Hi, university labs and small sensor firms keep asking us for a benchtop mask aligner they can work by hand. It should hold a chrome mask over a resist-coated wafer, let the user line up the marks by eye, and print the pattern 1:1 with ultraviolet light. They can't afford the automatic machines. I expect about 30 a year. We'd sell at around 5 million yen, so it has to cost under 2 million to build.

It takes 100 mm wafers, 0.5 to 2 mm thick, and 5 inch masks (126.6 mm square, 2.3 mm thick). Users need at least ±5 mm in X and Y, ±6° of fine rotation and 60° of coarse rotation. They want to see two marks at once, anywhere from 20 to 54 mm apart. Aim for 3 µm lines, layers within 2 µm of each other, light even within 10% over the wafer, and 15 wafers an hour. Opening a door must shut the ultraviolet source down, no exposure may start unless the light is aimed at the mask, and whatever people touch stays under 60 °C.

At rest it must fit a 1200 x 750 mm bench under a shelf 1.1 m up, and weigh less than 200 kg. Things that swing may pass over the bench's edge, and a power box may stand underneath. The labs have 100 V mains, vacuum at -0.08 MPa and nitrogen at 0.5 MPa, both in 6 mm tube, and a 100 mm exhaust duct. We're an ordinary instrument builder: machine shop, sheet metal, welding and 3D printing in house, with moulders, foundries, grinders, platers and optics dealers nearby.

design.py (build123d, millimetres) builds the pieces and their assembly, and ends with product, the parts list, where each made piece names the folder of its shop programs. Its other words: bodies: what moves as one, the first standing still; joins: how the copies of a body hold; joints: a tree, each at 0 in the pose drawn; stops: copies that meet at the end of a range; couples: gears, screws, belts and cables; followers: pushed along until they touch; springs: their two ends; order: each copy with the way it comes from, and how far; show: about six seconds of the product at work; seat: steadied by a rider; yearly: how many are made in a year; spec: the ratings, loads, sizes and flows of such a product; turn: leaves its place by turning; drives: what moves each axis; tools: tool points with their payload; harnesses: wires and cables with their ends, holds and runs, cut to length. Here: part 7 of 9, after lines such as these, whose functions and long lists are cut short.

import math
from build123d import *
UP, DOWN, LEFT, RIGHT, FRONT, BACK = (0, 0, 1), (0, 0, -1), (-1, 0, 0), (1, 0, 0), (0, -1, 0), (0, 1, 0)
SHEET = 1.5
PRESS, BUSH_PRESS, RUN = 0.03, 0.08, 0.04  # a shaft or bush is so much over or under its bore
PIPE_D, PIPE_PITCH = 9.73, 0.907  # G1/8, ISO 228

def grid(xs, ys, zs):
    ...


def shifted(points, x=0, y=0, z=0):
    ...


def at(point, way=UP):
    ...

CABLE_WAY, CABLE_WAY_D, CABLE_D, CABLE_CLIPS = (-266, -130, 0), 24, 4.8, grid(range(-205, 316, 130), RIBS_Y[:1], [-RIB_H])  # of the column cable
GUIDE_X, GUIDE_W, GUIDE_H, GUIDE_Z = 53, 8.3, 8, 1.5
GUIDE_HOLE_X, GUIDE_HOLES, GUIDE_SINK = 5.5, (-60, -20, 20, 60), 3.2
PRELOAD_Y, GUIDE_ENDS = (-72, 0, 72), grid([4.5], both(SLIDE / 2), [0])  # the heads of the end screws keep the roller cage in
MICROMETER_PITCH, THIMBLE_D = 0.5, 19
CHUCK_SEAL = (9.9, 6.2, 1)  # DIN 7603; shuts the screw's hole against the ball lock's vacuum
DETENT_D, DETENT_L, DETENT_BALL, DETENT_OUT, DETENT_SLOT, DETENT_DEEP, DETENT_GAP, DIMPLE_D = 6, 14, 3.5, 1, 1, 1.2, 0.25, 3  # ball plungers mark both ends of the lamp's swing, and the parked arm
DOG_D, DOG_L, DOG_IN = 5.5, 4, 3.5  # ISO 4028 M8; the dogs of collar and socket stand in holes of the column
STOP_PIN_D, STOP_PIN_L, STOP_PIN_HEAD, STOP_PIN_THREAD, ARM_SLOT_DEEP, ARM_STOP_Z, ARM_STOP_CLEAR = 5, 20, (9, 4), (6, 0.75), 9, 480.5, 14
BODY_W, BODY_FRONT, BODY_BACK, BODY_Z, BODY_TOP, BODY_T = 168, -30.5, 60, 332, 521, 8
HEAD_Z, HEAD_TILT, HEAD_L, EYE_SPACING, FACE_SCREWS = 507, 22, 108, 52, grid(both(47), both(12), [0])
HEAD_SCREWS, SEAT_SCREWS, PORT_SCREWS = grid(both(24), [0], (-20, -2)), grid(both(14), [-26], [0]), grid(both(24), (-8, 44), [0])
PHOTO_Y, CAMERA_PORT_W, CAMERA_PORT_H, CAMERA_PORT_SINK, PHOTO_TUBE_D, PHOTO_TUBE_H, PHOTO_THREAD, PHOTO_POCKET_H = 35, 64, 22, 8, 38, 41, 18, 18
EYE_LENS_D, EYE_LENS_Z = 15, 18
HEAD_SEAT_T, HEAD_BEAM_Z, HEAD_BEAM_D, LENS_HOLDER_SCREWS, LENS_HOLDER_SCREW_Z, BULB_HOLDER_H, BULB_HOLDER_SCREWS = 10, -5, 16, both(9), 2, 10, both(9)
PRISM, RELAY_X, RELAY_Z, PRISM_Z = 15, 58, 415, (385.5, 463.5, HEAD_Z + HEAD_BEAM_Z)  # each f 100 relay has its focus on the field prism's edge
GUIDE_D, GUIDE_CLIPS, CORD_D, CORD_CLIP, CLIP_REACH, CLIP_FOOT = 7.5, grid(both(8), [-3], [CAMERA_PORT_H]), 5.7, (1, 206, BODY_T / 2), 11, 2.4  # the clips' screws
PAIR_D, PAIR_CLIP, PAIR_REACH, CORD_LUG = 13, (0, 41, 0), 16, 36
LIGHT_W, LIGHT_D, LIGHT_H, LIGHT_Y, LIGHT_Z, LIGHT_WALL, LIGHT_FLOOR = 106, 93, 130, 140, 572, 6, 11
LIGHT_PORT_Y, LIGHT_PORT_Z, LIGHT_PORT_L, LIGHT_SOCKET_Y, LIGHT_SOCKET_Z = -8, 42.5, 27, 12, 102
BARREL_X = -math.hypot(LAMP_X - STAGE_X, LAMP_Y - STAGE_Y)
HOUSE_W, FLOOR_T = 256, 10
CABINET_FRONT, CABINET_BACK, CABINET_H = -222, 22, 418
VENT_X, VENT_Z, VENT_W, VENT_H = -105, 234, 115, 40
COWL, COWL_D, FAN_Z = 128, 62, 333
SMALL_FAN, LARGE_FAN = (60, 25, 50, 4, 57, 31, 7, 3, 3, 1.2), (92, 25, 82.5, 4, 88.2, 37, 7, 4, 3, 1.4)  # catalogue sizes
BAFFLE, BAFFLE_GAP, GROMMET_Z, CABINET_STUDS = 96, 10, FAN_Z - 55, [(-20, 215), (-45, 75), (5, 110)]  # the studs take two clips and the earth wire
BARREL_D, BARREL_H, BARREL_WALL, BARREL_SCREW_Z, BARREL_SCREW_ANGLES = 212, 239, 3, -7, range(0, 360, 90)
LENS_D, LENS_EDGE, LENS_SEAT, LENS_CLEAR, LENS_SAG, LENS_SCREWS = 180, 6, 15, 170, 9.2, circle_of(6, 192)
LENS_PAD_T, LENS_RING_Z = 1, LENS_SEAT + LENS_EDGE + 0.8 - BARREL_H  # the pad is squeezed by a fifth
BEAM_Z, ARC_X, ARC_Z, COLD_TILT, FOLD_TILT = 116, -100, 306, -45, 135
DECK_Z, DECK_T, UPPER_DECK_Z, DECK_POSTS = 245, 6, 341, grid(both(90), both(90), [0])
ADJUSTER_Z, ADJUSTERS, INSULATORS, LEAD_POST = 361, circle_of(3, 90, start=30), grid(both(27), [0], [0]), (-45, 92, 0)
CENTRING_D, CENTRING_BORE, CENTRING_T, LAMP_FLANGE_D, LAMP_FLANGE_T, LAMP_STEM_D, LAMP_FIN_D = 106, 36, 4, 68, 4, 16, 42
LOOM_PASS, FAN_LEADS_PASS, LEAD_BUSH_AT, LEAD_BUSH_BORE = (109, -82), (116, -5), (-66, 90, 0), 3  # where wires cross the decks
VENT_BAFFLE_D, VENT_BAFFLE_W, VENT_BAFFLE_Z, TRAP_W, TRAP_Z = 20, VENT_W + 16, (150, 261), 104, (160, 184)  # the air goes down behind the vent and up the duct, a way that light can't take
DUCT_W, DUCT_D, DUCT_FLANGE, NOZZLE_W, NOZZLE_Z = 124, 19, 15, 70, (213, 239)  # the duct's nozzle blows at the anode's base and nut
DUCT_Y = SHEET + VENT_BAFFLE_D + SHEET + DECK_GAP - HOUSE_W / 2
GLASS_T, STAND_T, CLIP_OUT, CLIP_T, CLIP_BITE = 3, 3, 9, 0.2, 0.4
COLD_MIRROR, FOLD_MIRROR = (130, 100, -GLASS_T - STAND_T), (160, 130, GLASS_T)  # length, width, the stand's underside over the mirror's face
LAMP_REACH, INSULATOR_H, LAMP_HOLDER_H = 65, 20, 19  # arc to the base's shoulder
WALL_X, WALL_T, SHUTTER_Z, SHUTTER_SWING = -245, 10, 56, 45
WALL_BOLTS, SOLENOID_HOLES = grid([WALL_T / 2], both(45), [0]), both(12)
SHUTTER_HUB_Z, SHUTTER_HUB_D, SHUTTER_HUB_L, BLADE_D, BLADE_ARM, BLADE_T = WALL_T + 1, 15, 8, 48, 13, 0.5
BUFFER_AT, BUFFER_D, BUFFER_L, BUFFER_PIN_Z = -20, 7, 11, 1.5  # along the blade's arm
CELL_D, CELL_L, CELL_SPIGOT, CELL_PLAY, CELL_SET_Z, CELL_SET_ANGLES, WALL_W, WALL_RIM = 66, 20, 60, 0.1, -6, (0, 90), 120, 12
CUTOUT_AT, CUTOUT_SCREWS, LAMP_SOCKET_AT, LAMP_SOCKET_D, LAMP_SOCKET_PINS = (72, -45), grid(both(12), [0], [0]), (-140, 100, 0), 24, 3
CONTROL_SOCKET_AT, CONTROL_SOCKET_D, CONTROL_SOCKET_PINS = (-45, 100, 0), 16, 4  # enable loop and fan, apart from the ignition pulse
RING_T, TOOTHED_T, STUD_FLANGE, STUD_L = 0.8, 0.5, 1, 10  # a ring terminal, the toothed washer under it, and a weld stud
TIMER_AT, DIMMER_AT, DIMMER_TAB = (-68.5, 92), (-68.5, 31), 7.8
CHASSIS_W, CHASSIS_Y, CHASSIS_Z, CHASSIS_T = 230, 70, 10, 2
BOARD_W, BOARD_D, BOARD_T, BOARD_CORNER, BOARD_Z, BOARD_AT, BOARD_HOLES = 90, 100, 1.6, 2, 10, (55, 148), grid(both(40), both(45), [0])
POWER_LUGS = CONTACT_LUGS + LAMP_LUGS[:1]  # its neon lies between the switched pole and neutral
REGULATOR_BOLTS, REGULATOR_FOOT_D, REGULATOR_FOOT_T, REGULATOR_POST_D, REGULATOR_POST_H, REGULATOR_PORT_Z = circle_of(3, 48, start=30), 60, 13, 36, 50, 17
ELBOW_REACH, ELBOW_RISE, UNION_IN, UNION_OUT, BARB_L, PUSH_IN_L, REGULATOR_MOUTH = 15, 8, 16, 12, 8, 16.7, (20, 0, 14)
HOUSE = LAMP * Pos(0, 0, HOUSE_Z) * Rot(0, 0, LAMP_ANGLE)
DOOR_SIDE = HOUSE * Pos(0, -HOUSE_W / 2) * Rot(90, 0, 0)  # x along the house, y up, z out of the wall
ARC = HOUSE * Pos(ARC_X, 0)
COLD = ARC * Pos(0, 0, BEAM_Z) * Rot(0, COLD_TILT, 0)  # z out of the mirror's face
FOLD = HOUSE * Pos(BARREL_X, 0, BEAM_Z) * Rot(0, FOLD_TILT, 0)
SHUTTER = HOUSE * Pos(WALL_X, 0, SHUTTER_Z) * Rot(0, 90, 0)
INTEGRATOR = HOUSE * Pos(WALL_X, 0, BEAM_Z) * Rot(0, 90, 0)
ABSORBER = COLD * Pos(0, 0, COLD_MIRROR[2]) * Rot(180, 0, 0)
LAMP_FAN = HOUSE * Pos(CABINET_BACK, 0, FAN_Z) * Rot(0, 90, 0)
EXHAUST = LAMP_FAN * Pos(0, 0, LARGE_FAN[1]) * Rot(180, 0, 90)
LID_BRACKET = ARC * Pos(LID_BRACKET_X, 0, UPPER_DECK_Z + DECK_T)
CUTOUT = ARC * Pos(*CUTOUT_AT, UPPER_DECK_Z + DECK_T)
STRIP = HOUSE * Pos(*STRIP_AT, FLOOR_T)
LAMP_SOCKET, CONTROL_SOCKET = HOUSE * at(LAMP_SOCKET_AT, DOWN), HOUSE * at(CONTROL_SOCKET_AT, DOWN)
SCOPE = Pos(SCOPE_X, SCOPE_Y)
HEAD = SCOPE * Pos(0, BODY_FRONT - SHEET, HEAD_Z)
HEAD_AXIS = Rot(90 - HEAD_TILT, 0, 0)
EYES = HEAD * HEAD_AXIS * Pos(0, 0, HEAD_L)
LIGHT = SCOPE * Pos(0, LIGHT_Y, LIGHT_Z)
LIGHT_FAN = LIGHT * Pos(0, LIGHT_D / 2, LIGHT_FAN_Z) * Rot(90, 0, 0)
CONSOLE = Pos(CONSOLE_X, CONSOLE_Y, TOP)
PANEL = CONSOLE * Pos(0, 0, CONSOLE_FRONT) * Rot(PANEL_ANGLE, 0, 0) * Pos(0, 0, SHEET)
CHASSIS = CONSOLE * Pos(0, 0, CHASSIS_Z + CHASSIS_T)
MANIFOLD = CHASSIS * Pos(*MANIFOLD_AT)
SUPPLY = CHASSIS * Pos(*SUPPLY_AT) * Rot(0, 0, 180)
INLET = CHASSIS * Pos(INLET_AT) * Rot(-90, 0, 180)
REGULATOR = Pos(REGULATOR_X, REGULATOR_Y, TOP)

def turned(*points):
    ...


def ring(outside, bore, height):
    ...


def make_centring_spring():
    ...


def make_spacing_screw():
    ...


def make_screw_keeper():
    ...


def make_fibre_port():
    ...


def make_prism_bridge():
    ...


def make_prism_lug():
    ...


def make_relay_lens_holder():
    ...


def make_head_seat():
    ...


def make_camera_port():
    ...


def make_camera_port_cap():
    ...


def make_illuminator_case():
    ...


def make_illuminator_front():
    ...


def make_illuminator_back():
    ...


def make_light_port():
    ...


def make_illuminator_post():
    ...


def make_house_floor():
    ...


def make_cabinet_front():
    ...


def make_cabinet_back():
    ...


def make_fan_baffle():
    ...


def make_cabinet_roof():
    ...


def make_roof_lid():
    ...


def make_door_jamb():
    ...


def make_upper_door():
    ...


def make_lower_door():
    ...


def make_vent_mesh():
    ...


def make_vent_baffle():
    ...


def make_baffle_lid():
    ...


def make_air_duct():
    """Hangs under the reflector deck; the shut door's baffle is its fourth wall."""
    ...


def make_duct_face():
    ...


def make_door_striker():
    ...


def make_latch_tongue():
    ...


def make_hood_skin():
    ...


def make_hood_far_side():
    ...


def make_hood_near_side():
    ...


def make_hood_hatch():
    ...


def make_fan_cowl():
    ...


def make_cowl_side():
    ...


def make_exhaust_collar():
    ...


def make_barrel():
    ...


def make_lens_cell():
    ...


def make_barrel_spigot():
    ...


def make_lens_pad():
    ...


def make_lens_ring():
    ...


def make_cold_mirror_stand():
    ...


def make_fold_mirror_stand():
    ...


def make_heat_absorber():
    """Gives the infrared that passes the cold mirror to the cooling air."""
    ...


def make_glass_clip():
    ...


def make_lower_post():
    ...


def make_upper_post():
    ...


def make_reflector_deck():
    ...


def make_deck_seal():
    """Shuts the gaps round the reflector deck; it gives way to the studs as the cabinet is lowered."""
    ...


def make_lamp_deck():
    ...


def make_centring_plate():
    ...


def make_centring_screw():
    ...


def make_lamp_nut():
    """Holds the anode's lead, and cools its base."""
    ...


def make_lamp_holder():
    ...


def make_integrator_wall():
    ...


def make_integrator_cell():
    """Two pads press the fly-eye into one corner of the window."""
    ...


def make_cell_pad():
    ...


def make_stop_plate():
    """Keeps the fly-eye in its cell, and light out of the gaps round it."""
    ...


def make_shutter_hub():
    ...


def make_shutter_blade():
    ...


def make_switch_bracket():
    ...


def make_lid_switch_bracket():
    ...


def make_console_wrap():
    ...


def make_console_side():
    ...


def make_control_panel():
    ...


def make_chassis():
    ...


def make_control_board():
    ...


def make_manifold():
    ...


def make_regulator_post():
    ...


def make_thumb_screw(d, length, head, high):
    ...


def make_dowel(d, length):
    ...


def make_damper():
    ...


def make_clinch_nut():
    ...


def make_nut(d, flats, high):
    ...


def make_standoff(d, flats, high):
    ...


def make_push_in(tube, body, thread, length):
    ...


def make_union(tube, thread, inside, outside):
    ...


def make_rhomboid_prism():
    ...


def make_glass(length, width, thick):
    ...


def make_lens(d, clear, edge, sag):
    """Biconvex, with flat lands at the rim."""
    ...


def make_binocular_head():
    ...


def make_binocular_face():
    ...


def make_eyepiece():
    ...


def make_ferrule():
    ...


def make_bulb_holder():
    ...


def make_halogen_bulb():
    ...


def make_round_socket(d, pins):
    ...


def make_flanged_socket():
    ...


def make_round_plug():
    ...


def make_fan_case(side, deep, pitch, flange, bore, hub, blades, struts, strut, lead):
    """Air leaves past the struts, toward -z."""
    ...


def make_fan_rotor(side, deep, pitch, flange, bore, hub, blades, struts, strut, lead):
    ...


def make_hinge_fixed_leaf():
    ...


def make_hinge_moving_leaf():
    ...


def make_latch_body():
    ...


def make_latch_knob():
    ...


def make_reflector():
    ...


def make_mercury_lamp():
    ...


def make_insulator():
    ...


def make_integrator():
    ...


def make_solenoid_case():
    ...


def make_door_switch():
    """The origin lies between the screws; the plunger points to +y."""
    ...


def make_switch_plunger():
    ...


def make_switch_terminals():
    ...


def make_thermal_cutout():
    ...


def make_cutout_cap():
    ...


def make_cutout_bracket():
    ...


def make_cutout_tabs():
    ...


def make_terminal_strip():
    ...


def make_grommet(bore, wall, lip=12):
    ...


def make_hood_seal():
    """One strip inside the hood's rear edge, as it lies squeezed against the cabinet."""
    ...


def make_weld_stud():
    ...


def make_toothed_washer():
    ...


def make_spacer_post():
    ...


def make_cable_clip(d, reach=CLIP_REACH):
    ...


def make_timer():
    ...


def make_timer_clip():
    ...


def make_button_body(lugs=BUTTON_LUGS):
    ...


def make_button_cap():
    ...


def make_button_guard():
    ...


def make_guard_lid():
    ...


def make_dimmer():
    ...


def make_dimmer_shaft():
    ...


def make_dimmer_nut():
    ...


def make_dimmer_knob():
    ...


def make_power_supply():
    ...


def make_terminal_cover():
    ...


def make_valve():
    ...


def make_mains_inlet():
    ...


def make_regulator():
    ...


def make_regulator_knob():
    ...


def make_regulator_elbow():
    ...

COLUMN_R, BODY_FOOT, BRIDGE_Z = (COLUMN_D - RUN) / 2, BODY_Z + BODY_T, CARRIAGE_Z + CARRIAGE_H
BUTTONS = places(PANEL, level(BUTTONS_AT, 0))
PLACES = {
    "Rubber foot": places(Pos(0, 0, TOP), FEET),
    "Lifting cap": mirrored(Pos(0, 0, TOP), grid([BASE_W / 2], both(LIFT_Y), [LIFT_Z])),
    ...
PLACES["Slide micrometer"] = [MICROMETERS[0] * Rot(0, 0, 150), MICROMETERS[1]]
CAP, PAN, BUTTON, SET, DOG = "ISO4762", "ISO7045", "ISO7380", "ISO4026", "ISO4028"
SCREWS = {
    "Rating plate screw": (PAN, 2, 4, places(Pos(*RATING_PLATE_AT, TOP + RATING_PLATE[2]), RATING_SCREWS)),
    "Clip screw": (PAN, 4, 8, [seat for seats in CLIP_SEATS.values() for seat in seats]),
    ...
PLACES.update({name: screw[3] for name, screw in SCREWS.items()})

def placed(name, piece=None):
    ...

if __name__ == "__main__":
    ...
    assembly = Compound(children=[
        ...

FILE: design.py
        SCOPE * Pos(0, 0, BODY_TOP + PHOTO_POCKET_H) * make_rhomboid_prism(),  # Rhomboid prism-1
        SCOPE * Pos(0, PRISM / 2, BRIDGE_Z) * make_prism_bridge(),  # Prism bridge-1
        SCOPE * Pos((PRISM + BODY_T) / 2, 0, PRISM_Z[2]) * make_prism_lug(),  # Prism lug-1
        *placed("Relay lens holder", make_relay_lens_holder()),  # Relay lens holder
        *placed("Relay lens", make_lens(12, 10, 3, 0.4)),  # Relay lens
        SCOPE * at((-RELAY_X, BODY_FRONT - SHEET, RELAY_Z), FRONT) * make_thumb_screw(4, 8, 14, 6),  # Relay thumb screw-1
        *placed("Spacing screw", make_spacing_screw()),  # Spacing screw
        *placed("Spacing washer", ring(9, 4.3, 0.5)),  # Spacing washer
        *placed("Screw keeper", make_screw_keeper()),  # Screw keeper
        *placed("Fibre port", make_fibre_port()),  # Fibre port
        *placed("Fibre ferrule", make_ferrule()),  # Fibre ferrule
        *placed("Ferrule screw", make_thumb_screw(3, 10, 6.5, 5)),  # Ferrule screw
        HEAD * make_head_seat(),  # Head seat-1
        HEAD * make_binocular_head(),  # Binocular head-1
        EYES * make_binocular_face(),  # Binocular face-1
        *placed("Eyepiece", make_eyepiece()),  # Eyepiece
        *placed("Eye lens", make_lens(EYE_LENS_D, EYE_LENS_D - 2, 3, 1)),  # Eye lens
        SCOPE * Pos(0, 0, BODY_TOP) * make_camera_port(),  # Camera port-1
        SCOPE * Pos(0, PHOTO_Y, BODY_TOP + PHOTO_TUBE_H) * make_camera_port_cap(),  # Camera port cap-1
        *placed("Guide clip", make_cable_clip(GUIDE_D)),  # Guide clip
        *placed("Cord clip", make_cable_clip(CORD_D)),  # Cord clip
        *placed("Guide pair clip", make_cable_clip(PAIR_D, PAIR_REACH)),  # Guide pair clip
        *placed("Illuminator post", make_illuminator_post()),  # Illuminator post
        *placed("Illuminator damper", make_damper()),  # Illuminator damper

        LIGHT * make_illuminator_case(),  # Illuminator case-1
        LIGHT * Pos(0, -LIGHT_D / 2) * Rot(90, 0, 0) * make_illuminator_front(),  # Illuminator front-1
        LIGHT * Pos(0, LIGHT_D / 2 + SHEET) * Rot(90, 0, 0) * make_illuminator_back(),  # Illuminator back-1
        *placed("Light port", make_light_port()),  # Light port
        *placed("Condenser lens", make_lens(15, 13, 3, 2)),  # Condenser lens
        *placed("Yellow filter", turned((0, 0), (15, 0), (15, 2), (0, 2))),  # Yellow filter
        LIGHT * Pos(0, LIGHT_PORT_Y, LIGHT_FLOOR) * make_bulb_holder(),  # Bulb holder-1
        LIGHT * Pos(0, LIGHT_PORT_Y, LIGHT_FLOOR + BULB_HOLDER_H) * make_halogen_bulb(),  # Halogen bulb-1
        LIGHT_FAN * make_fan_case(*SMALL_FAN),  # Illuminator fan case-1
        LIGHT_FAN * make_fan_rotor(*SMALL_FAN),  # Illuminator fan rotor-1
        *placed("Round socket", make_flanged_socket()),  # Round socket
        *placed("Round plug", make_round_plug()),  # Round plug
        HOUSE * make_house_floor(),  # House floor-1
        HOUSE * make_cabinet_front(),  # Cabinet front-1
        HOUSE * make_cabinet_back(),  # Cabinet back-1
        HOUSE * Pos(0, 0, CABINET_H - SHEET) * make_cabinet_roof(),  # Cabinet roof-1
        ARC * Pos(0, 0, CABINET_H) * make_roof_lid(),  # Roof lid-1
        DOOR_SIDE * Pos(0, 0, -SHEET) * make_door_jamb(),  # Door jamb-1
        DOOR_SIDE * make_upper_door(),  # Upper door-1
        DOOR_SIDE * make_lower_door(),  # Lower door-1
        DOOR_SIDE * Pos(VENT_X, VENT_Z, -SHEET) * make_vent_mesh(),  # Vent mesh-1
        DOOR_SIDE * Pos(VENT_X, VENT_BAFFLE_Z[0], -SHEET) * make_vent_baffle(),  # Vent baffle-1
        *placed("Baffle lid", make_baffle_lid()),  # Baffle lid
        *placed("Door striker", make_door_striker()),  # Door striker
        *placed("Hinge fixed leaf", make_hinge_fixed_leaf()),  # Hinge fixed leaf
        *placed("Hinge moving leaf", make_hinge_moving_leaf()),  # Hinge moving leaf
        *placed("Latch body", make_latch_body()),  # Latch body
        *placed("Latch knob", make_latch_knob()),  # Latch knob
        *placed("Latch tongue", make_latch_tongue()),  # Latch tongue
        HOUSE * make_hood_skin(),  # Hood skin-1
        DOOR_SIDE * make_hood_near_side(),  # Hood near side-1
        DOOR_SIDE * Pos(0, 0, SHEET - HOUSE_W) * make_hood_far_side(),  # Hood far side-1
        DOOR_SIDE * make_hood_hatch(),  # Hood hatch-1
        HOUSE * Pos(CABINET_FRONT, 0) * make_hood_seal(),  # Hood seal-1
        LAMP_FAN * make_fan_cowl(),  # Fan cowl-1
        *placed("Cowl side", make_cowl_side()),  # Cowl side
        LAMP_FAN * Pos(0, 0, COWL_D) * make_exhaust_collar(),  # Exhaust collar-1
        EXHAUST * make_fan_case(*LARGE_FAN),  # Lamp fan case-1
        EXHAUST * make_fan_rotor(*LARGE_FAN),  # Lamp fan rotor-1
        *placed("Fan nut", make_nut(4, 7, 3.2)),  # Fan nut
        HOUSE * Pos(CABINET_BACK - SHEET - BAFFLE_GAP, 0, FAN_Z) * make_fan_baffle(),  # Fan baffle-1
        *placed("Baffle spacer", ring(8, 4.3, BAFFLE_GAP)),  # Baffle spacer
        HOUSE * at((CABINET_BACK, 0, GROMMET_Z), RIGHT) * make_grommet(5, SHEET),  # Grommet-1
        *placed("Weld stud", make_weld_stud()),  # Weld stud
        *placed("Stud nut", make_nut(4, 7, 3.2)),  # Stud nut
        *placed("Toothed washer", make_toothed_washer()),  # Toothed washer
        *placed("Clinch nut", make_clinch_nut()),  # Clinch nut
        *placed("Hinge lock nut", make_nut(2.5, 5, 2)),  # Hinge lock nut
        LAMP_SOCKET * make_round_socket(LAMP_SOCKET_D, LAMP_SOCKET_PINS),  # Lamp socket-1
        CONTROL_SOCKET * make_round_socket(CONTROL_SOCKET_D, CONTROL_SOCKET_PINS),  # Control socket-1
        HOUSE * Pos(BARREL_X, 0) * make_barrel(),  # Barrel-1
        HOUSE * Pos(BARREL_X, 0, -BARREL_H) * make_lens_cell(),  # Lens cell-1
        HOUSE * Pos(BARREL_X, 0) * make_barrel_spigot(),  # Barrel spigot-1
        HOUSE * Pos(BARREL_X, 0, LENS_SEAT - BARREL_H) * make_lens(LENS_D, LENS_CLEAR, LENS_EDGE, LENS_SAG),  # Collimator lens-1
        HOUSE * Pos(BARREL_X, 0, LENS_SEAT + LENS_EDGE - BARREL_H) * make_lens_pad(),  # Lens pad-1
        HOUSE * Pos(BARREL_X, 0, LENS_RING_Z) * make_lens_ring(),  # Lens ring-1
        ARC * Pos(0, 0, FLOOR_T) * make_cold_mirror_stand(),  # Cold mirror stand-1
        HOUSE * Pos(BARREL_X, 0, FLOOR_T) * make_fold_mirror_stand(),  # Fold mirror stand-1
        COLD * make_glass(*COLD_MIRROR[:2], GLASS_T),  # Cold mirror-1
        ABSORBER * make_heat_absorber(),  # Heat absorber-1
        FOLD * make_glass(*FOLD_MIRROR[:2], GLASS_T),  # Fold mirror-1
        *placed("Glass clip", make_glass_clip()),  # Glass clip
        *placed("Lower post", make_lower_post()),  # Lower post
        *placed("Upper post", make_upper_post()),  # Upper post
        ARC * Pos(0, 0, DECK_Z) * make_reflector_deck(),  # Reflector deck-1
        ARC * Pos(0, 0, DECK_Z + DECK_T) * make_deck_seal(),  # Deck seal-1
        ARC * Pos(0, 0, DECK_Z) * make_air_duct(),  # Air duct-1
        ARC * Pos(0, DUCT_Y + DUCT_D) * make_duct_face(),  # Duct face-1
        *placed("Lead bush", make_grommet(LEAD_BUSH_BORE, DECK_T, 9.5)),  # Lead bush
        ARC * Pos(0, 0, UPPER_DECK_Z) * make_lamp_deck(),  # Lamp deck-1
        ARC * Pos(0, 0, DECK_Z + DECK_T) * make_reflector(),  # Reflector-1
        ARC * Pos(0, 0, ARC_Z) * make_mercury_lamp(),  # Mercury lamp-1
        ARC * at((0, 0, ARC_Z - LAMP_REACH - RING_T), DOWN) * make_lamp_nut(),  # Lamp nut-1
        ARC * Pos(0, 0, ADJUSTER_Z + CENTRING_T + INSULATOR_H) * make_lamp_holder(),  # Lamp holder-1
        ARC * Pos(0, 0, ADJUSTER_Z) * make_centring_plate(),  # Centring plate-1
        *placed("Centring spring", make_centring_spring()),  # Centring spring
        *placed("Centring screw", make_centring_screw()),  # Centring screw
        *placed("Insulator", make_insulator()),  # Insulator
        CUTOUT * make_thermal_cutout(),  # Thermal cutout-1
        CUTOUT * make_cutout_cap(),  # Cutout cap-1
        CUTOUT * make_cutout_bracket(),  # Cutout bracket-1
        CUTOUT * make_cutout_tabs(),  # Cutout tabs-1
        STRIP * make_terminal_strip(),  # Terminal strip-1
        *placed("Lead clip", make_cable_clip(3)),  # Lead clip
        *placed("Switch bracket", make_switch_bracket()),  # Switch bracket
        LID_BRACKET * make_lid_switch_bracket(),  # Lid switch bracket-1
        *placed("Door switch", make_door_switch()),  # Door switch
        *placed("Switch plunger", make_switch_plunger()),  # Switch plunger
        *placed("Switch terminals", make_switch_terminals()),  # Switch terminals
        HOUSE * Pos(WALL_X, 0, FLOOR_T) * make_integrator_wall(),  # Integrator wall-1
        INTEGRATOR * make_integrator_cell(),  # Integrator cell-1
        INTEGRATOR * Pos(0, 0, (WALL_T - CELL_L) / 2) * make_integrator(),  # Integrator-1
        *placed("Cell pad", make_cell_pad()),  # Cell pad
        *placed("Stop plate", make_stop_plate()),  # Stop plate
        *placed("Buffer pin", make_dowel(4, 20)),  # Buffer pin
        *placed("Shutter buffer", ring(BUFFER_D, 4 - BUSH_PRESS, BUFFER_L)),  # Shutter buffer
        SHUTTER * make_solenoid_case(),  # Solenoid case-1
        SHUTTER * Pos(0, 0, -20) * make_dowel(5, 41),  # Solenoid shaft-1
        SHUTTER * Pos(0, 0, SHUTTER_HUB_Z) * make_shutter_hub(),  # Shutter hub-1
        SHUTTER * Pos(0, 0, SHUTTER_HUB_Z + SHUTTER_HUB_L) * make_shutter_blade(),  # Shutter blade-1
        CONSOLE * make_console_wrap(),  # Console wrap-1
        *placed("Console side", make_console_side()),  # Console side
        PANEL * make_control_panel(),  # Control panel-1
        PANEL * Pos(*TIMER_AT) * make_timer(),  # Timer-1
        PANEL * Pos(*TIMER_AT) * Pos(0, 13, 6) * make_glass(46, 20, 1),  # Timer display-1
        PANEL * Pos(*TIMER_AT, -SHEET) * make_timer_clip(),  # Timer clip-1
        BUTTONS[0] * make_button_body(POWER_LUGS),  # Power switch-1
        BUTTONS[0] * make_button_cap(),  # Power button-1
        *placed("Button body", make_button_body()),  # Button body
        *placed("White button", make_button_cap()),  # White button
        *placed("Yellow button", make_button_cap()),  # Yellow button
        *placed("Momentary body", make_button_body()),  # Momentary body
        *placed("Momentary button", make_button_cap()),  # Momentary button
        *placed("Button nut", ring(18.3, 16, 4)),  # Button nut
        *placed("Button guard", make_button_guard()),  # Button guard
        *placed("Guard lid", make_guard_lid()),  # Guard lid
        PANEL * Pos(*DIMMER_AT, -SHEET) * make_dimmer(),  # Dimmer-1
        PANEL * Pos(*DIMMER_AT, -SHEET) * make_dimmer_shaft(),  # Dimmer shaft-1
        PANEL * Pos(*DIMMER_AT, -2) * make_dimmer_nut(),  # Dimmer nut-1
        PANEL * Pos(*DIMMER_AT, 0.5) * make_dimmer_knob(),  # Dimmer knob-1
        *placed("Chassis standoff", make_standoff(4, 7, CHASSIS_Z)),  # Chassis standoff
        CHASSIS * make_chassis(),  # Chassis-1
        SUPPLY * make_power_supply(),  # Power supply-1
        SUPPLY * make_terminal_cover(),  # Terminal cover-1
        *placed("Mains clip", make_cable_clip(4)),  # Mains clip
        *placed("Cable clip", make_cable_clip(CABLE_D)),  # Cable clip
        *placed("Loom post", make_spacer_post()),  # Loom post
        *placed("Loom clip", make_cable_clip(GUIDE_D)),  # Loom clip
        *placed("Board standoff", make_standoff(3, 5.5, BOARD_Z)),  # Board standoff
        CHASSIS * Pos(*BOARD_AT, BOARD_Z) * make_control_board(),  # Control board-1
        MANIFOLD * make_manifold(),  # Manifold-1
        *placed("Valve", make_valve()),  # Valve
        *placed("Valve fitting", make_push_in(4, 10, 5, 4)),  # Valve fitting
        *placed("Supply fitting", make_push_in(6, 13, PIPE_D, 6)),  # Supply fitting
        *placed("Outlet union", make_union(4, 10, UNION_IN, UNION_OUT)),  # Outlet union
        *placed("Union nut", make_nut(10, 13, 3)),  # Union nut
        INLET * make_mains_inlet(),  # Mains inlet-1
        REGULATOR * make_regulator_post(),  # Regulator post-1
        REGULATOR * Pos(0, 0, REGULATOR_POST_H) * make_regulator(),  # Regulator-1
        REGULATOR * Pos(0, 0, REGULATOR_POST_H) * make_regulator_knob(),  # Regulator knob-1
        *placed("Regulator elbow", make_regulator_elbow()),  # Regulator elbow
        *placed("Rating plate screw"),  # Rating plate screw
        *placed("Clip screw"),  # Clip screw
        *placed("Foot bolt"),  # Foot bolt
        *placed("Stage bolt"),  # Stage bolt
        *placed("Rail bolt"),  # Rail bolt
        *placed("Slide screw"),  # Slide screw
        *placed("Guide screw"),  # Guide screw
        *placed("Guide end screw"),  # Guide end screw
        *placed("Spring keeper screw"),  # Spring keeper screw
        *placed("Preload screw"),  # Preload screw
        *placed("Bracket screw"),  # Bracket screw
        *placed("Micrometer screw"),  # Micrometer screw
        *placed("Spinner screw"),  # Spinner screw
        *placed("Drum bolt"),  # Drum bolt
        *placed("Lift block screw"),  # Lift block screw
        *placed("Clamp ring screw"),  # Clamp ring screw
        *placed("Theta plate screw"),  # Theta plate screw
        *placed("Lug screw"),  # Lug screw
        *placed("Hose block screw"),  # Hose block screw
        *placed("Chuck seal", ring(*CHUCK_SEAL)),  # Chuck seal
        *placed("Chuck screw"),  # Chuck screw
        *placed("Passage plug"),  # Passage plug
        *placed("Rest screw"),  # Rest screw
        *placed("Mask clip screw"),  # Mask clip screw
        *placed("Hinge clamp screw"),  # Hinge clamp screw
        *placed("Hose post screw"),  # Hose post screw
        *placed("Pedestal bolt"),  # Pedestal bolt
        *placed("Lever collar screw"),  # Lever collar screw
        *placed("Socket set screw"),  # Socket set screw
        *placed("Head plate bolt"),  # Head plate bolt
        *placed("Column set screw"),  # Column set screw
        *placed("Safety collar screw"),  # Safety collar screw
        *placed("Thrust collar screw"),  # Thrust collar screw
        *placed("Stop ring screw"),  # Stop ring screw
        *placed("Elbow set screw"),  # Elbow set screw
        *placed("Focus bolt"),  # Focus bolt
        *placed("Gib screw"),  # Gib screw
        *placed("Focus knob screw"),  # Focus knob screw
        *placed("Dovetail screw"),  # Dovetail screw
        *placed("Body screw"),  # Body screw
        *placed("Optics screw"),  # Optics screw
        *placed("Face screw"),  # Face screw
        *placed("Keeper screw"),  # Keeper screw
        *placed("Cover screw"),  # Cover screw
        *placed("Head screw"),  # Head screw
        *placed("Camera port screw"),  # Camera port screw
        *placed("Illuminator screw"),  # Illuminator screw
        *placed("Bulb holder screw"),  # Bulb holder screw
        *placed("Light fan screw"),  # Light fan screw
        *placed("Lamp fan screw"),  # Lamp fan screw
        *placed("Floor screw"),  # Floor screw
        *placed("Barrel screw"),  # Barrel screw
        *placed("Cell lock screw"),  # Cell lock screw
        *placed("Integrator screw"),  # Integrator screw
        *placed("Cell set screw"),  # Cell set screw
        *placed("Stop plate screw"),  # Stop plate screw
        *placed("Absorber screw"),  # Absorber screw
        *placed("Solenoid screw"),  # Solenoid screw
        *placed("Shutter set screw"),  # Shutter set screw
        *placed("Stand screw"),  # Stand screw
        *placed("Glass clip screw"),  # Glass clip screw
        *placed("Deck screw"),  # Deck screw
        *placed("Insulator screw"),  # Insulator screw
        *placed("Lead post screw"),  # Lead post screw
        *placed("Deck fitting screw"),  # Deck fitting screw
        *placed("Strip screw"),  # Strip screw
        *placed("Earth screw"),  # Earth screw
        *placed("Lamp terminal screw"),  # Lamp terminal screw
        *placed("Switch screw"),  # Switch screw
        *placed("Switch bracket screw"),  # Switch bracket screw
        *placed("Skirt screw"),  # Skirt screw
        *placed("House screw"),  # House screw
        *placed("Leaf screw"),  # Leaf screw
        *placed("Latch screw"),  # Latch screw
        *placed("Tongue screw"),  # Tongue screw
        *placed("Console screw"),  # Console screw
        *placed("Panel screw"),  # Panel screw
        *placed("Chassis screw"),  # Chassis screw
        *placed("Supply screw"),  # Supply screw
        *placed("Board screw"),  # Board screw
        *placed("Valve screw"),  # Valve screw
        *placed("Socket flange screw"),  # Socket flange screw
        *placed("Regulator bolt"),  # Regulator bolt
    ])


# Product
ALU, ALU_SHEET, STEEL_SHEET, SHAFT_STEEL, IRON = "aluminium 6061-T6", "aluminium 5052-H32", "steel DC01", "steel C45", "cast iron"
STAINLESS, HARD_STAINLESS, SPRING, BRONZE, BRASS = "stainless steel 303", "stainless steel 420", "stainless steel 304", "bronze CuSn12", "brass C360"
WHITE, BLACK, GREY, BRIGHT = "#e6eeec paint", "#141618 anodised aluminium", "#7f8f98 anodised aluminium", "stainless steel"
MICROSWITCH, THERMOSTAT = "subminiature microswitch 20 x 10 x 6.4, sprung overtravel plunger, 3 mm stroke, 5 A 250 V, solder", "bimetal disc thermostat, 90 C, opens when hot, 10 A"
BALL_PLUNGER, ENCLOSED_SUPPLY = "ball plunger M6 x 14, slot, steel, 7 to 14 N", "enclosed power supply 24 V 108 W, 4.5 A, 129 x 97 x 30"
LATCHING_BUTTON, MOMENTARY_BUTTON = (f"lit push button 18 x 18, 16 mm, {action}, 250 V 3 A, lamp 24 V" for action in ("push-on push-off", "momentary"))
POWER_BUTTON = "push button switch 18 x 18, 16 mm, push-on push-off, 250 V 3 A, with 100 V neon indicator"
POTENTIOMETER = "rotary potentiometer 16 mm, 10k linear, splined shaft 15, M7"


def made(material, finish, **more):
    return {"material": material, "finish": finish, **more}


def bought(name, material=None, finish=None, grams=None, **more):
    return {key: value for key, value in {"bought": name, "material": material, "finish": finish, "grams": grams, **more}.items() if value}


def hardened_pin(d, length):
    return bought(f"hardened dowel pin ISO 8734 {d}x{length}", "bearing steel 100Cr6", "ground steel", round(0.0062 * d * d * length, 1))


def male(d, pitch, start, end):
    return [{"male": True, "d": d, "pitch": pitch, "from": [0, 0, start], "to": [0, 0, end]}]


def tapped(d, pitch, mouths, depth):
    return [{"male": False, "d": d, "pitch": pitch, "from": mouth, "to": end} for mouth, end in zip(mouths, shifted(mouths, *depth))]


def screw_piece(name, standard, d, length):
    if standard == DOG:
        return bought(f"dog-point set screw ISO 4028 M{d}x{length}, 45H", "hardened steel", "zinc steel", round(0.0045 * d * d * length, 1), threads=male(d, 1.25, 0, DOG_L - length))
    return bought(f"{standard} M{d}x{length}", finish="blackened steel" if name == "Face screw" else BRIGHT)


def copies(*names):
    """Every copy of the pieces named."""
    every = lambda name: [name] if name[-1].isdigit() else [f"{name}-{k + 1}" for k in range(len(PLACES.get(name, [0])))]
    return [copy for name in names for copy in (name if isinstance(name, list) else every(name))]


def share(k, parts, *names):
    """Part k of the copies of each piece, where they serve several like sub-assemblies."""
    return [copy for name in names for n in [len(copies(name)) // parts] for copy in copies(name)[k * n:k * n + n]]


def point(frame, *p):
    return [round(v, 3) for v in (frame * Pos(*p or (0, 0, 0))).position]


def along(frame, way=UP):
    return [round(v, 6) for v in (frame * Pos(*way)).position - frame.position]


def put(way, travel, *names):
    return {"put": [name for name in names if name[0] == "@"] or copies(*names), "from": way, "travel": travel}


def insert(travel, *names):
    """Steps for copies that go in along their own axes, one step a direction."""
    steps = {}
    for copy in copies(*names):
        name, _, k = copy.rpartition("-")
        steps.setdefault((name, *along(PLACES[name][int(k) - 1])), []).append(copy)
    return [{"put": group, "from": key[1:], "travel": travel or SCREWS[key[0]][2] + 1} for key, group in steps.items()]


def fasten(*names):
    return insert(0, *names)


def group(name, first, *steps):
    return {"group": name, "steps": [{"put": copies(first)}, *steps]}


def joint(name, kind, on, moves, frame, way, limits=None, **more):
    return {"name": name, "type": kind, "on": on, "moves": moves, "at": point(frame), "axis": along(frame, way), **({"range": limits} if limits else {}), **more}


def stops(name, limits, *between):
    return [{"joint": name, "at": end, "between": copies(*between)} for end in limits]


def spring(copy, frame, start, end, length):
    return {"copy": copy, "from": [start, point(frame)], "to": [end, point(frame, 0, 0, length)]}


PIECES = {
    "Base": made(IRON, WHITE),
    "Rubber foot": bought("rubber foot with stud 40 x 20, M8 x 23, 75 kg", "rubber NR", "black rubber", 50, threads=male(8, 1.25, 0, 23)),
    "Lifting cap": bought("threaded blanking plug M16", "PA6", "white plastic", 8, threads=male(16, 2, 0, -12)),
    "Supply union": bought("bulkhead push-in union, 6 mm tube, M12x1", "brass", "nickel", 22, threads=male(12, 1, 0, -16)),
    "Deck union": bought("bulkhead push-in union, 4 mm tube, M10x1", "brass", "nickel", 12, threads=male(10, 1, 0, -16)),
    "Hose branch": bought("plug-in Y, 4 mm stem, two push-in ports for 4 mm tube", "PBT-GF30", "black plastic", 4),
    "Rating plate": made(ALU_SHEET, "#55595a anodised aluminium"),
    "Hose clip": bought("nylon cable clip for 9.6 mm, one M4 screw", "PA6", "black plastic", 0.8),
    "Supply clip": bought("nylon cable clip for 6 mm, one M4 screw", "PA6", "black plastic", 0.6),
    "Cheek clip": bought("nylon cable clip for 4 mm, one M4 screw", "PA6", "black plastic", 0.5),
    "Frame dowel": bought("ISO2338 6x16"),
    "Foot plate": made(ALU, BLACK),
    "Bed plate": made(ALU, BLACK),
    "Cheek": made(ALU, BLACK),
    "Left rail": made(ALU, BLACK),
    "Right rail": made(ALU, BLACK),
    "Mask holder": made(ALU, BLACK),
    "Holder pin": made(STAINLESS, BRIGHT),
    "Holder buffer": bought("self-adhesive polyurethane pad 20 x 8 x 4, 90 Shore A", "rubber PU", "black rubber", 0.8),
    "Mask clip": made("stainless spring steel 301", BRIGHT, flexible=True),
    "Small washer": bought("ISO7089 M3"),
    "Mask": bought("photomask 5 inch, chrome on glass", "glass", "#f4f6f8 paint", 92, prop=True),
    "Wafer": bought("silicon wafer 100 mm", "silicon", "chrome", 10, prop=True),
    "Hinge clamp": made(ALU, BLACK),
    "Hinge thumb screw": bought("knurled thumb screw M4x10", "stainless steel", "stainless steel", 4, threads=male(4, 0.7, 0, -10)),
    "Hose post": made("phenolic laminate", "#5a4020 plastic"),
    "Saddle": made(ALU, GREY),
    "Fixed guide": bought("crossed roller guide, 3 mm rollers, 160 long", "bearing steel 100Cr6", "ground steel", 85),
    "Moving guide": bought("crossed roller guide, 3 mm rollers, 160 long", "bearing steel 100Cr6", "ground steel", 75,
                           threads=tapped(4, 0.7, grid([GUIDE_HOLE_X], GUIDE_HOLES, [GUIDE_H / 2]), (0, 0, -GUIDE_H)) + tapped(3, 0.5, GUIDE_ENDS[:1], (0, 7, 0)) + tapped(3, 0.5, GUIDE_ENDS[1:], (0, -7, 0))),
    "Y table": made(ALU, GREY),
    "X table": made(ALU, GREY),
    "Slide spring": made(SPRING, BRIGHT),
    "Spring post": bought("ISO2338 6x14"),
    "Spring keeper": made(ALU_SHEET, GREY),
    "Slide stop pin": bought("ISO2338 6x14"),
    "Anvil pin": hardened_pin(4, 10),
    "Y bracket": made(ALU, GREY),
    "X bracket": made(ALU, GREY),
    "Slide micrometer": bought("micrometer head 13 mm, 0.5 a turn, with spindle clamp", "steel", "chrome", 80, threads=tapped(6.35, MICROMETER_PITCH, [(0, 0, 30)], (0, 0, 31))),
    "Slide spindle": bought("micrometer head 13 mm, 0.5 a turn, with spindle clamp", "steel", "chrome", 45, threads=male(6.35, MICROMETER_PITCH, 20, 68)),
    "Slide knob": made(ALU, BLACK),
    "Spinner knob": made(ALU, BLACK),
    "Drum": made(ALU, BLACK),
    "Wedge way": made("phosphor bronze", "bronze"),
    "Wedge": made("tool steel O1", "ground steel"),
    "Wedge spring": made(SPRING, BRIGHT),
    "Spring plug": made(STAINLESS, BRIGHT),
    "Plug lock nut": bought("panel nut M10x1", "brass", "nickel", 2, threads=tapped(10, 1, [(0, 0, 0)], (0, 0, 3))),
    "Lift block": made(ALU, GREY),
    "Lift micrometer": bought("micrometer head 25 mm, 0.5 a turn, large thimble", "steel", "satin chrome", 260, threads=tapped(8, MICROMETER_PITCH, [(0, 0, 20)], (0, 0, 50))),
    "Lift spindle": bought("micrometer head 25 mm, 0.5 a turn, large thimble", "steel", "chrome", 170, threads=male(8, MICROMETER_PITCH, 0, 70)),
    "Lift knob": made(ALU, BLACK),
    "Lift knob cap": made(ALU, "aluminium"),
    "Rotor bearing outer ring": bought("crossed roller bearing 60 x 90 x 13, split outer ring, 24.3 kN", "bearing steel 100Cr6", "ground steel", 170),
    "Rotor bearing inner ring": bought("crossed roller bearing 60 x 90 x 13, split outer ring, 24.3 kN", "bearing steel 100Cr6", "ground steel", 130),
    "Outer clamp ring": made(STAINLESS, BRIGHT),
    "Inner clamp ring": made(STAINLESS, BRIGHT),
    "Rotor": made(BRONZE, "bronze"),
    "Lift shaft": made(HARD_STAINLESS, "ground steel"),
    "Lift tappet": made(BRONZE, "bronze"),
    "Cross pin": bought("ISO2338 4x28"),
    "Lift spring": made(SPRING, BRIGHT),
    "Follower ball": bought("BALL 10"),
    "Key pin": made(STAINLESS, BRIGHT),
    "Ball guide": bought("linear ball bush for short strokes 30 x 40 x 14, caged, matched to its shaft with 4 um preload", "bearing steel 100Cr6", "ground steel", 42),
    "Seat seal": bought("ORING 17.5x1.5", material="rubber FKM"),
    "Ball seat": made(HARD_STAINLESS, "blackened steel"),
    "Wave washer": bought("wave washer 20.4 x 28, 2 free", "spring steel", "bright steel", 1, flexible=True),
    "Seat screw": made(STAINLESS, BRIGHT),
    "Theta lever": made(SHAFT_STEEL, "blackened steel"),
    "Theta ball knob": bought("ball knob 14 mm, M4, black", "bakelite", "black plastic", 2, threads=tapped(4, 0.7, [(0, 0, 0)], (0, 0, 8))),
    "Levelling ball": made(HARD_STAINLESS, "ground steel"),
    "Chuck": made(ALU, GREY),
    "Wafer pin": bought("ISO2338 2x6", finish=BRIGHT),
    "Chuck seal": bought("copper sealing washer DIN 7603 A 6 x 10 x 1", "copper", "copper", 0.4),
    "Theta arm": made(HARD_STAINLESS, BRIGHT),
    "Theta plate": made(ALU, BLACK),
    "Theta lug": made(ALU, BLACK),
    "Theta nut": made(BRASS, "nickel"),
    "Theta screw": made(STAINLESS, BRIGHT),
    "Retaining clip": bought("DIN6799 4"),
    "Plunger tube": made(BRASS, "satin chrome"),
    "Theta plunger": made(STAINLESS, BRIGHT),
    "Plunger spring": made(SPRING, BRIGHT),
    "Hose block": made(ALU, GREY),
    "Hose barb": bought("barb fitting M5, for 4 x 2.5 tube", "brass", "nickel", 2, threads=male(5, 0.8, 0, -3.5)),
    "Hose elbow": bought("miniature push-in elbow M5, 4 mm tube", "brass", "nickel", 5, threads=male(5, 0.8, 0, -4)),
    "Lamp pedestal": made(IRON, WHITE),
    "Scope pedestal": made(IRON, WHITE),
    "Pedestal washer": bought("ISO7089 M8"),
    "Spring washer": bought("split lock washer DIN 7980 for M8, stainless", "stainless steel", "stainless steel", 1.1),
    "Column bush": made(BRONZE, "bronze"),
    "Lamp column": made(SHAFT_STEEL, "chrome"),
    "Column circlip": bought("shaft circlip DIN 471 38 x 1.75, groove 36 x 1.85", "spring steel", "blackened steel", 5.6),
    "Thrust bearing housing washer": bought("thrust ball bearing 51109, 45 x 65 x 14", "bearing steel 100Cr6", "ground steel", 52),
    "Thrust bearing balls": bought("thrust ball bearing 51109, 45 x 65 x 14", "bearing steel 100Cr6", "bright steel", 35),
    "Thrust bearing shaft washer": bought("thrust ball bearing 51109, 45 x 65 x 14", "bearing steel 100Cr6", "ground steel", 53),
    "Bearing cap": made(SHAFT_STEEL, WHITE),
    "Bearing sleeve": made(SHAFT_STEEL, "ground steel"),
    "Detent sleeve": bought(BALL_PLUNGER, "mild steel", "blackened steel", 2.36, threads=male(DETENT_D, 1, -DETENT_L, 0)),
    "Detent ball": bought(BALL_PLUNGER, "hardened steel", "hardened steel", 0.175),
    "Lamp stop pin": hardened_pin(6, 16),
    "Drive pin": hardened_pin(5, 16),
    "Lever collar": made(SHAFT_STEEL, WHITE),
    "Swing lever": made(SHAFT_STEEL, "blackened steel"),
    "Lever ball knob": bought("ball knob 30 mm, M8, black", "bakelite", "black plastic", 18, threads=tapped(8, 1.25, [(0, 0, 0)], (0, 0, 16))),
    "Lock pad": made(BRASS, "brass"),
    "Lamp lock knob": bought("three-lobe knob 34, M8x30 stud", "PA6", "black plastic", 24, threads=male(8, 1.25, 0, -30)),
    "Arm lock knob": bought("three-lobe knob 34, M8x16 stud", "PA6", "black plastic", 19, threads=male(8, 1.25, 0, -16)),
    "Column socket": made(ALU, WHITE),
    "Head plate": made(ALU, WHITE),
    "Scope column": made(SHAFT_STEEL, "chrome"),
    "Safety collar": made(SHAFT_STEEL, WHITE),
    "Thrust collar": made(SHAFT_STEEL, WHITE),
    "Needle thrust bearing": bought("needle thrust bearing NTA-2435 with two hardened washers, 38.1 x 55.6 x 3.6", "bearing steel 100Cr6", "blackened steel", 30),
    "Thrust race": made(SHAFT_STEEL, WHITE),
    "Scope arm": made(ALU, WHITE),
    "Stop ring": made(STAINLESS, BRIGHT),
    "Arm stop pin": hardened_pin(STOP_PIN_D, STOP_PIN_L),
    "Stop screw": made(STAINLESS, BRIGHT),
    "Stop spring": made(SPRING, BRIGHT),
    "Elbow bush": bought("sintered bronze bush 20 x 26 x 25", "sintered bronze", "bronze", 36),
    "Elbow washer": bought("composite thrust washer 20 x 36 x 1", "bronze", "bronze", 5),
    "Yoke": made(ALU, WHITE),
    "Elbow pin": made(SHAFT_STEEL, "chrome"),
    "Elbow lock knob": bought("three-lobe knob 34, M8x20 stud with brass tip", "PA6", "black plastic", 20, threads=male(8, 1.25, 0, -20)),
    "Elbow stop pin": made(STAINLESS, BRIGHT),
    "Focus block": made(ALU, BLACK),
    "Dovetail": made(BRASS, "brass"),
    "Gib": made(STAINLESS, BRIGHT),
    "Adjuster nut": bought("ISO4032 M4"),
    "Focus nut": made(BRONZE, "bronze"),
    "Focus screw": made(STAINLESS, BRIGHT),
    "Focus washer": bought("composite thrust washer 10 x 20 x 1.5", "bronze", "bronze", 3),
    "Focus knob": made(ALU, BLACK),
    "Scope floor": made(ALU, WHITE),
    "Scope left side": made(ALU, WHITE),
    "Scope right side": made(ALU, WHITE),
    "Scope back": made(ALU, WHITE),
    "Scope roof": made(ALU, WHITE),
    "Scope front cover": made(STEEL_SHEET, WHITE),
    "Side cover": made(STEEL_SHEET, WHITE),
    "Guide rod": bought("hardened ground shaft 6 d7 x 160", "bearing steel 100Cr6", "ground steel", 35),
    "Objective carriage": made(BRASS, "black paint"),
    "Left objective": bought("slim objective 5x, infinity corrected, working distance 32", "brass", "chrome", 20, threads=male(12, 0.75, 0, 5)),
    "Right objective": bought("slim objective 5x, infinity corrected, working distance 32, with focus trim", "brass", "chrome", 23, threads=male(12, 0.75, 0, 5)),
    "Beam splitter": bought("beam splitter cube 10 mm", "glass", "clear", 2.5),
    "Carriage prism": bought("right-angle prism 15 mm", "glass", "clear", 4),
    "Relay prism": bought("right-angle prism 15 mm", "glass", "clear", 4),
    "Field prism": bought("knife-edge right-angle prism 15 mm, both legs aluminised", "glass", "chrome", 4),
    "Head lens": bought("achromat 15 mm, f 60", "glass", "clear", 2),
    "Camera lens": bought("achromat 12 mm, f 25", "glass", "clear", 1),
    "Port splitter": bought("beam splitter cube 15 mm, 70 to 30", "glass", "clear", 8.5),
    "Rhomboid prism": bought("rhomboid prism 15 mm, 35 offset", "glass", "clear", 20),
    "Prism bridge": made(ALU, BLACK),
    "Prism lug": made(ALU, BLACK),
    "Relay lens holder": made(ALU, BLACK),
    "Relay lens": bought("achromat 12 mm, f 100", "glass", "clear", 1),
    "Relay thumb screw": bought("knurled thumb screw M4x8", "stainless steel", "stainless steel", 7, threads=male(4, 0.7, 0, -8)),
    "Spacing screw": made(STAINLESS, BRIGHT),
    "Spacing washer": bought("DIN137 M4"),
    "Screw keeper": made(BRASS, "nickel"),
    "Fibre port": made(STAINLESS, BRIGHT),
    "Fibre ferrule": bought("end ferrule of the fibre light guide, 8 mm", "stainless steel", "stainless steel", 15),
    "Ferrule screw": bought("knurled thumb screw M3x10", "stainless steel", "stainless steel", 2, threads=male(3, 0.5, 0, -10)),
    "Head seat": made(ALU, BLACK),
    "Binocular head": bought("inclined binocular tube with tube lens", "aluminium", "#dfe3e2 paint", 620,
                             threads=tapped(4, 0.7, HEAD_SCREWS, (0, -10, 0)) + tapped(2, 0.4, [point(HEAD_AXIS, x, y, HEAD_L - 8) for x, y, _ in FACE_SCREWS], point(HEAD_AXIS, 0, 0, -7))),
    "Binocular face": bought("inclined binocular tube with tube lens", "aluminium", "#3a4147 paint", 180),
    "Eyepiece": bought("wide-field eyepiece 10x, 23.2 mm", "aluminium", "#26292b paint", 55),
    "Eye lens": bought("wide-field eyepiece 10x, 23.2 mm", "glass", "clear", 2),
    "Camera port": made(ALU, WHITE),
    "Camera port cap": made(ALU, BLACK),
    "Guide clip": bought("nylon cable clip for 7.5 mm, one M4 screw", "PA6", "black plastic", 0.7),
    "Guide pair clip": bought("nylon cable clip for 13 mm, one M4 screw", "PA6", "black plastic", 1.3),
    "Cord clip": bought("nylon cable clip for 5.7 mm, one M4 screw", "PA6", "black plastic", 0.6),

    "Illuminator post": made(STAINLESS, BRIGHT),
    "Illuminator damper": bought("rubber damping sleeve 16 x 5 x 37", "rubber NBR", "#33383a rubber", 7),
    "Illuminator case": made(ALU, WHITE),
    "Illuminator front": made(STEEL_SHEET, WHITE),
    "Illuminator back": made(STEEL_SHEET, WHITE),
    "Light port": made(ALU, WHITE),
    "Condenser lens": bought("aspheric condenser lens 15 mm, f 12", "glass", "clear", 2),
    "Yellow filter": bought("long-pass filter 520 nm, 15 x 2", "glass", "amber glass", 1),
    "Bulb holder": bought("ceramic lamp holder GY6.35", "steatite", "white ceramic", 12),
    "Halogen bulb": bought("halogen bulb GY6.35 24 V 50 W", "glass", "clear", 3),
    "Illuminator fan case": bought("axial fan 60 x 60 x 25, 24 V, 38 m3/h", "PBT-GF30", "black plastic", 37.7),
    "Illuminator fan rotor": bought("axial fan 60 x 60 x 25, 24 V, 38 m3/h", "PBT-GF30", "black plastic", 26.0),
    "Round socket": bought("round metal panel socket 16 mm, three-hole flange, 4 pins, 125 V 5 A", "zinc", "chrome", 16, threads=male(16, 1, 2, 9)),
    "Round plug": bought("round metal cable plug 16 mm, 4 contacts, 125 V 5 A", "zinc", "chrome", 20, threads=tapped(16, 1, [(0, 0, 3)], (0, 0, 6))),
    "House floor": made(ALU, BLACK),
    "Cabinet front": made(STEEL_SHEET, WHITE),  # cabinet, doors and hood are matt black inside
    "Cabinet back": made(STEEL_SHEET, WHITE),
    "Cabinet roof": made(STEEL_SHEET, WHITE),
    "Roof lid": made(STEEL_SHEET, WHITE),
    "Door jamb": made(STEEL_SHEET, "black paint"),
    "Upper door": made(STEEL_SHEET, WHITE),
    "Lower door": made(STEEL_SHEET, WHITE),
    "Vent mesh": made(STEEL_SHEET, WHITE),
    "Vent baffle": made(STEEL_SHEET, "black paint"),
    "Baffle lid": made(STEEL_SHEET, "black paint"),
    "Air duct": made(STEEL_SHEET, "black paint"),
    "Duct face": made(STEEL_SHEET, "black paint"),
    "Door striker": made("mild steel S235", "black paint"),
    "Hinge fixed leaf": bought("butt hinge 25 x 20 x 0.9, stainless, plain holes", "stainless steel", "stainless steel", 2.7),
    "Hinge moving leaf": bought("butt hinge 25 x 20 x 0.9, stainless, plain holes", "stainless steel", "stainless steel", 2),
    "Latch body": bought("quarter-turn knob latch", "zinc", "chrome", 9),
    "Latch knob": bought("quarter-turn knob latch", "zinc", "#7d8b98 paint", 11, threads=tapped(3, 0.5, [(0, 0, -4.9)], (0, 0, 8))),
    "Latch tongue": made("stainless steel 304", BRIGHT),
    "Hood skin": made(STEEL_SHEET, WHITE),
    "Hood near side": made(STEEL_SHEET, WHITE),
    "Hood far side": made(STEEL_SHEET, WHITE),
    "Hood hatch": made(STEEL_SHEET, WHITE),
    "Hood seal": bought("self-adhesive silicone sealing strip 6 x 6, soft", "silicone", "black rubber", 24, flexible=True),
    "Fan cowl": made(STEEL_SHEET, WHITE),
    "Cowl side": made(STEEL_SHEET, WHITE),
    "Exhaust collar": made("mild steel S235", WHITE),
    "Lamp fan case": bought("axial fan 92 x 92 x 25, 24 V, 130 m3/h, PTFE leads", "PBT-GF30", "black plastic", 49.9),
    "Lamp fan rotor": bought("axial fan 92 x 92 x 25, 24 V, 130 m3/h, PTFE leads", "PBT-GF30", "black plastic", 34.4),
    "Lamp socket": bought("round lamp supply socket 24 mm, 3 pins, 10 A, 3 kV pulse", "zinc", "chrome", 32, threads=male(LAMP_SOCKET_D, 1.5, 0, -10)),
    "Control socket": bought("round metal panel socket 16 mm, screw-in, 4 pins, 125 V 5 A", "zinc", "chrome", 12, threads=male(CONTROL_SOCKET_D, 1, 0, -10)),
    "Fan baffle": made(STEEL_SHEET, "black paint"),
    "Baffle spacer": bought("spacer sleeve 8 x 4.3 x 10", "aluminium", "aluminium", 1),
    "Grommet": bought("rubber grommet 8 x 5 x 1.5", "rubber EPDM", "black rubber", 0.5, flexible=True),
    "Lead bush": bought("silicone push-in grommet 8 x 3 x 6", "silicone", "#b5482a rubber", 0.7, flexible=True),
    "Weld stud": bought("weld stud ISO 13918 PT M4x10", "mild steel S235", "copper", 0.9, threads=male(4, 0.7, STUD_FLANGE, STUD_L)),
    "Stud nut": bought("ISO4032 M4"),
    "Toothed washer": bought("toothed lock washer DIN 6797 A4.3", "spring steel", "zinc steel", 0.1),
    "Clinch nut": bought("self-clinching nut M3 for 1.4 sheet and thicker", "steel", "zinc steel", 0.35, threads=tapped(3, 0.5, [(0, 0, -1.4)], (0, 0, 2.9))),
    "Hinge lock nut": bought("ISO4032 M2.5"),
    "Barrel": made(ALU, WHITE, inside="black paint"),
    "Lens cell": made(ALU, WHITE, inside="black paint"),
    "Barrel spigot": made(ALU, BLACK),
    "Collimator lens": bought("fused silica lens 180 mm, f 420", "quartz glass", "clear", 800),
    "Lens pad": made("silicone", "black rubber"),
    "Lens ring": made(ALU, BLACK),
    "Cold mirror stand": made(ALU_SHEET, BLACK),
    "Fold mirror stand": made(ALU_SHEET, BLACK),
    "Cold mirror": bought("UV cold mirror 130 x 100 x 3", "borosilicate glass 3.3", "chrome", 87),
    "Heat absorber": made("aluminium 6063-T6", BLACK),
    "Fold mirror": bought("UV mirror 160 x 130 x 3", "borosilicate glass 3.3", "chrome", 139),
    "Glass clip": made("nickel silver", "nickel", flexible=True),
    "Lower post": made(STAINLESS, BRIGHT),
    "Upper post": made(STAINLESS, BRIGHT),
    "Reflector deck": made(ALU_SHEET, BLACK),
    "Deck seal": made("silicone", "black rubber", flexible=True),
    "Lamp deck": made(ALU_SHEET, BLACK),
    "Reflector": bought("elliptical UV reflector 153 mm, foci 25 and 350", "borosilicate glass 3.3", "chrome", 260),
    "Mercury lamp": bought("short-arc mercury lamp 40 V 250 W", "quartz glass", "clear", 55, threads=male(4, 0.7, LAMP_REACH, LAMP_REACH + 10) + male(4, 0.7, -LAMP_REACH, -LAMP_REACH - 10)),
    "Lamp holder": made(BRASS, "nickel"),
    "Lamp nut": made(BRASS, "nickel"),
    "Fan nut": bought("ISO4032 M4"),
    "Centring plate": made(ALU_SHEET, BLACK),
    "Centring spring": made(SPRING, BRIGHT),
    "Centring screw": made(STAINLESS, BRIGHT),
    "Insulator": bought("steatite standoff 12 x 20, M4", "steatite", "white ceramic", 6, threads=tapped(4, 0.7, grid([0], [0], (0, INSULATOR_H - 7)), (0, 0, 7))),
    "Thermal cutout": bought(THERMOSTAT, "bakelite", "black plastic", 2.4),
    "Cutout cap": bought(THERMOSTAT, "aluminium", "aluminium", 0.8),
    "Cutout bracket": bought(THERMOSTAT, "steel", "zinc steel", 1.5),
    "Cutout tabs": bought(THERMOSTAT, "brass", "tin", 1.4),
    "Terminal strip": bought("screw terminal strip, six poles at 8 mm, 450 V", "PA6", "white plastic", 13),
    "Lead clip": bought("stainless P-clip for 3 mm, silicone lined, one M4 screw", "stainless steel", "stainless steel", 3),
    "Switch bracket": made(ALU, BLACK),
    "Lid switch bracket": made(ALU_SHEET, BLACK),
    "Door switch": bought(MICROSWITCH, "PBT-GF30", "black plastic", 1.3),
    "Switch plunger": bought(MICROSWITCH, "PBT-GF30", "red plastic", 0.02),
    "Switch terminals": bought(MICROSWITCH, "brass", "silver-plated", 0.28),
    "Integrator wall": made(ALU, BLACK),
    "Integrator": bought("fly-eye integrator, 25 silica rod lenses of 6 mm, optically contacted", "quartz glass", "clear", 57),
    "Integrator cell": made(ALU, BLACK),
    "Cell pad": made(ALU_SHEET, "aluminium"),
    "Stop plate": made("stainless steel 304", BRIGHT),
    "Buffer pin": bought("ISO2338 4x20"),
    "Shutter buffer": bought("silicone sleeve 7 x 11 for a 4 mm pin", "silicone", "#b5482a rubber", 0.3),  # its bore is undersize, and it is stretched over its pin
    "Solenoid case": bought("rotary solenoid 24 V 8 W, 45 degrees, spring return", "steel", "zinc steel", 140, threads=tapped(3, 0.5, grid([0], SOLENOID_HOLES, [0]), (0, 0, -8))),
    "Solenoid shaft": bought("rotary solenoid 24 V 8 W, 45 degrees, spring return", "steel", "bright steel", 6.5),
    "Shutter hub": made("stainless steel 304", BRIGHT),
    "Shutter blade": made("stainless steel 304", BRIGHT),
    "Console wrap": made(STEEL_SHEET, WHITE),
    "Console side": made(STEEL_SHEET, WHITE),
    "Control panel": made(STEEL_SHEET, WHITE),
    "Timer": bought("thumbwheel timer 48 x 48, 24 V, 0.1 to 999.9 s", "ABS", "#b9bcb6 plastic", 110),
    "Timer display": bought("thumbwheel timer 48 x 48, 24 V, 0.1 to 999.9 s", "PC", "#4a4842 plastic", 2),
    "Timer clip": bought("panel mounting clip for 48 x 48 instruments", "acetal", "black plastic", 8),
    "Power switch": bought(POWER_BUTTON, "PBT-GF30", "black plastic", 7, threads=male(16, 1, 0, -12)),
    "Power button": bought(POWER_BUTTON, "PC", "white plastic", 1),
    "Button body": bought(LATCHING_BUTTON, "PBT-GF30", "black plastic", 8, threads=male(16, 1, 0, -12)),
    "Momentary body": bought(MOMENTARY_BUTTON, "PBT-GF30", "black plastic", 8, threads=male(16, 1, 0, -12)),
    "Momentary button": bought(MOMENTARY_BUTTON, "PC", "white plastic", 1),
    "White button": bought(LATCHING_BUTTON, "PC", "white plastic", 1),
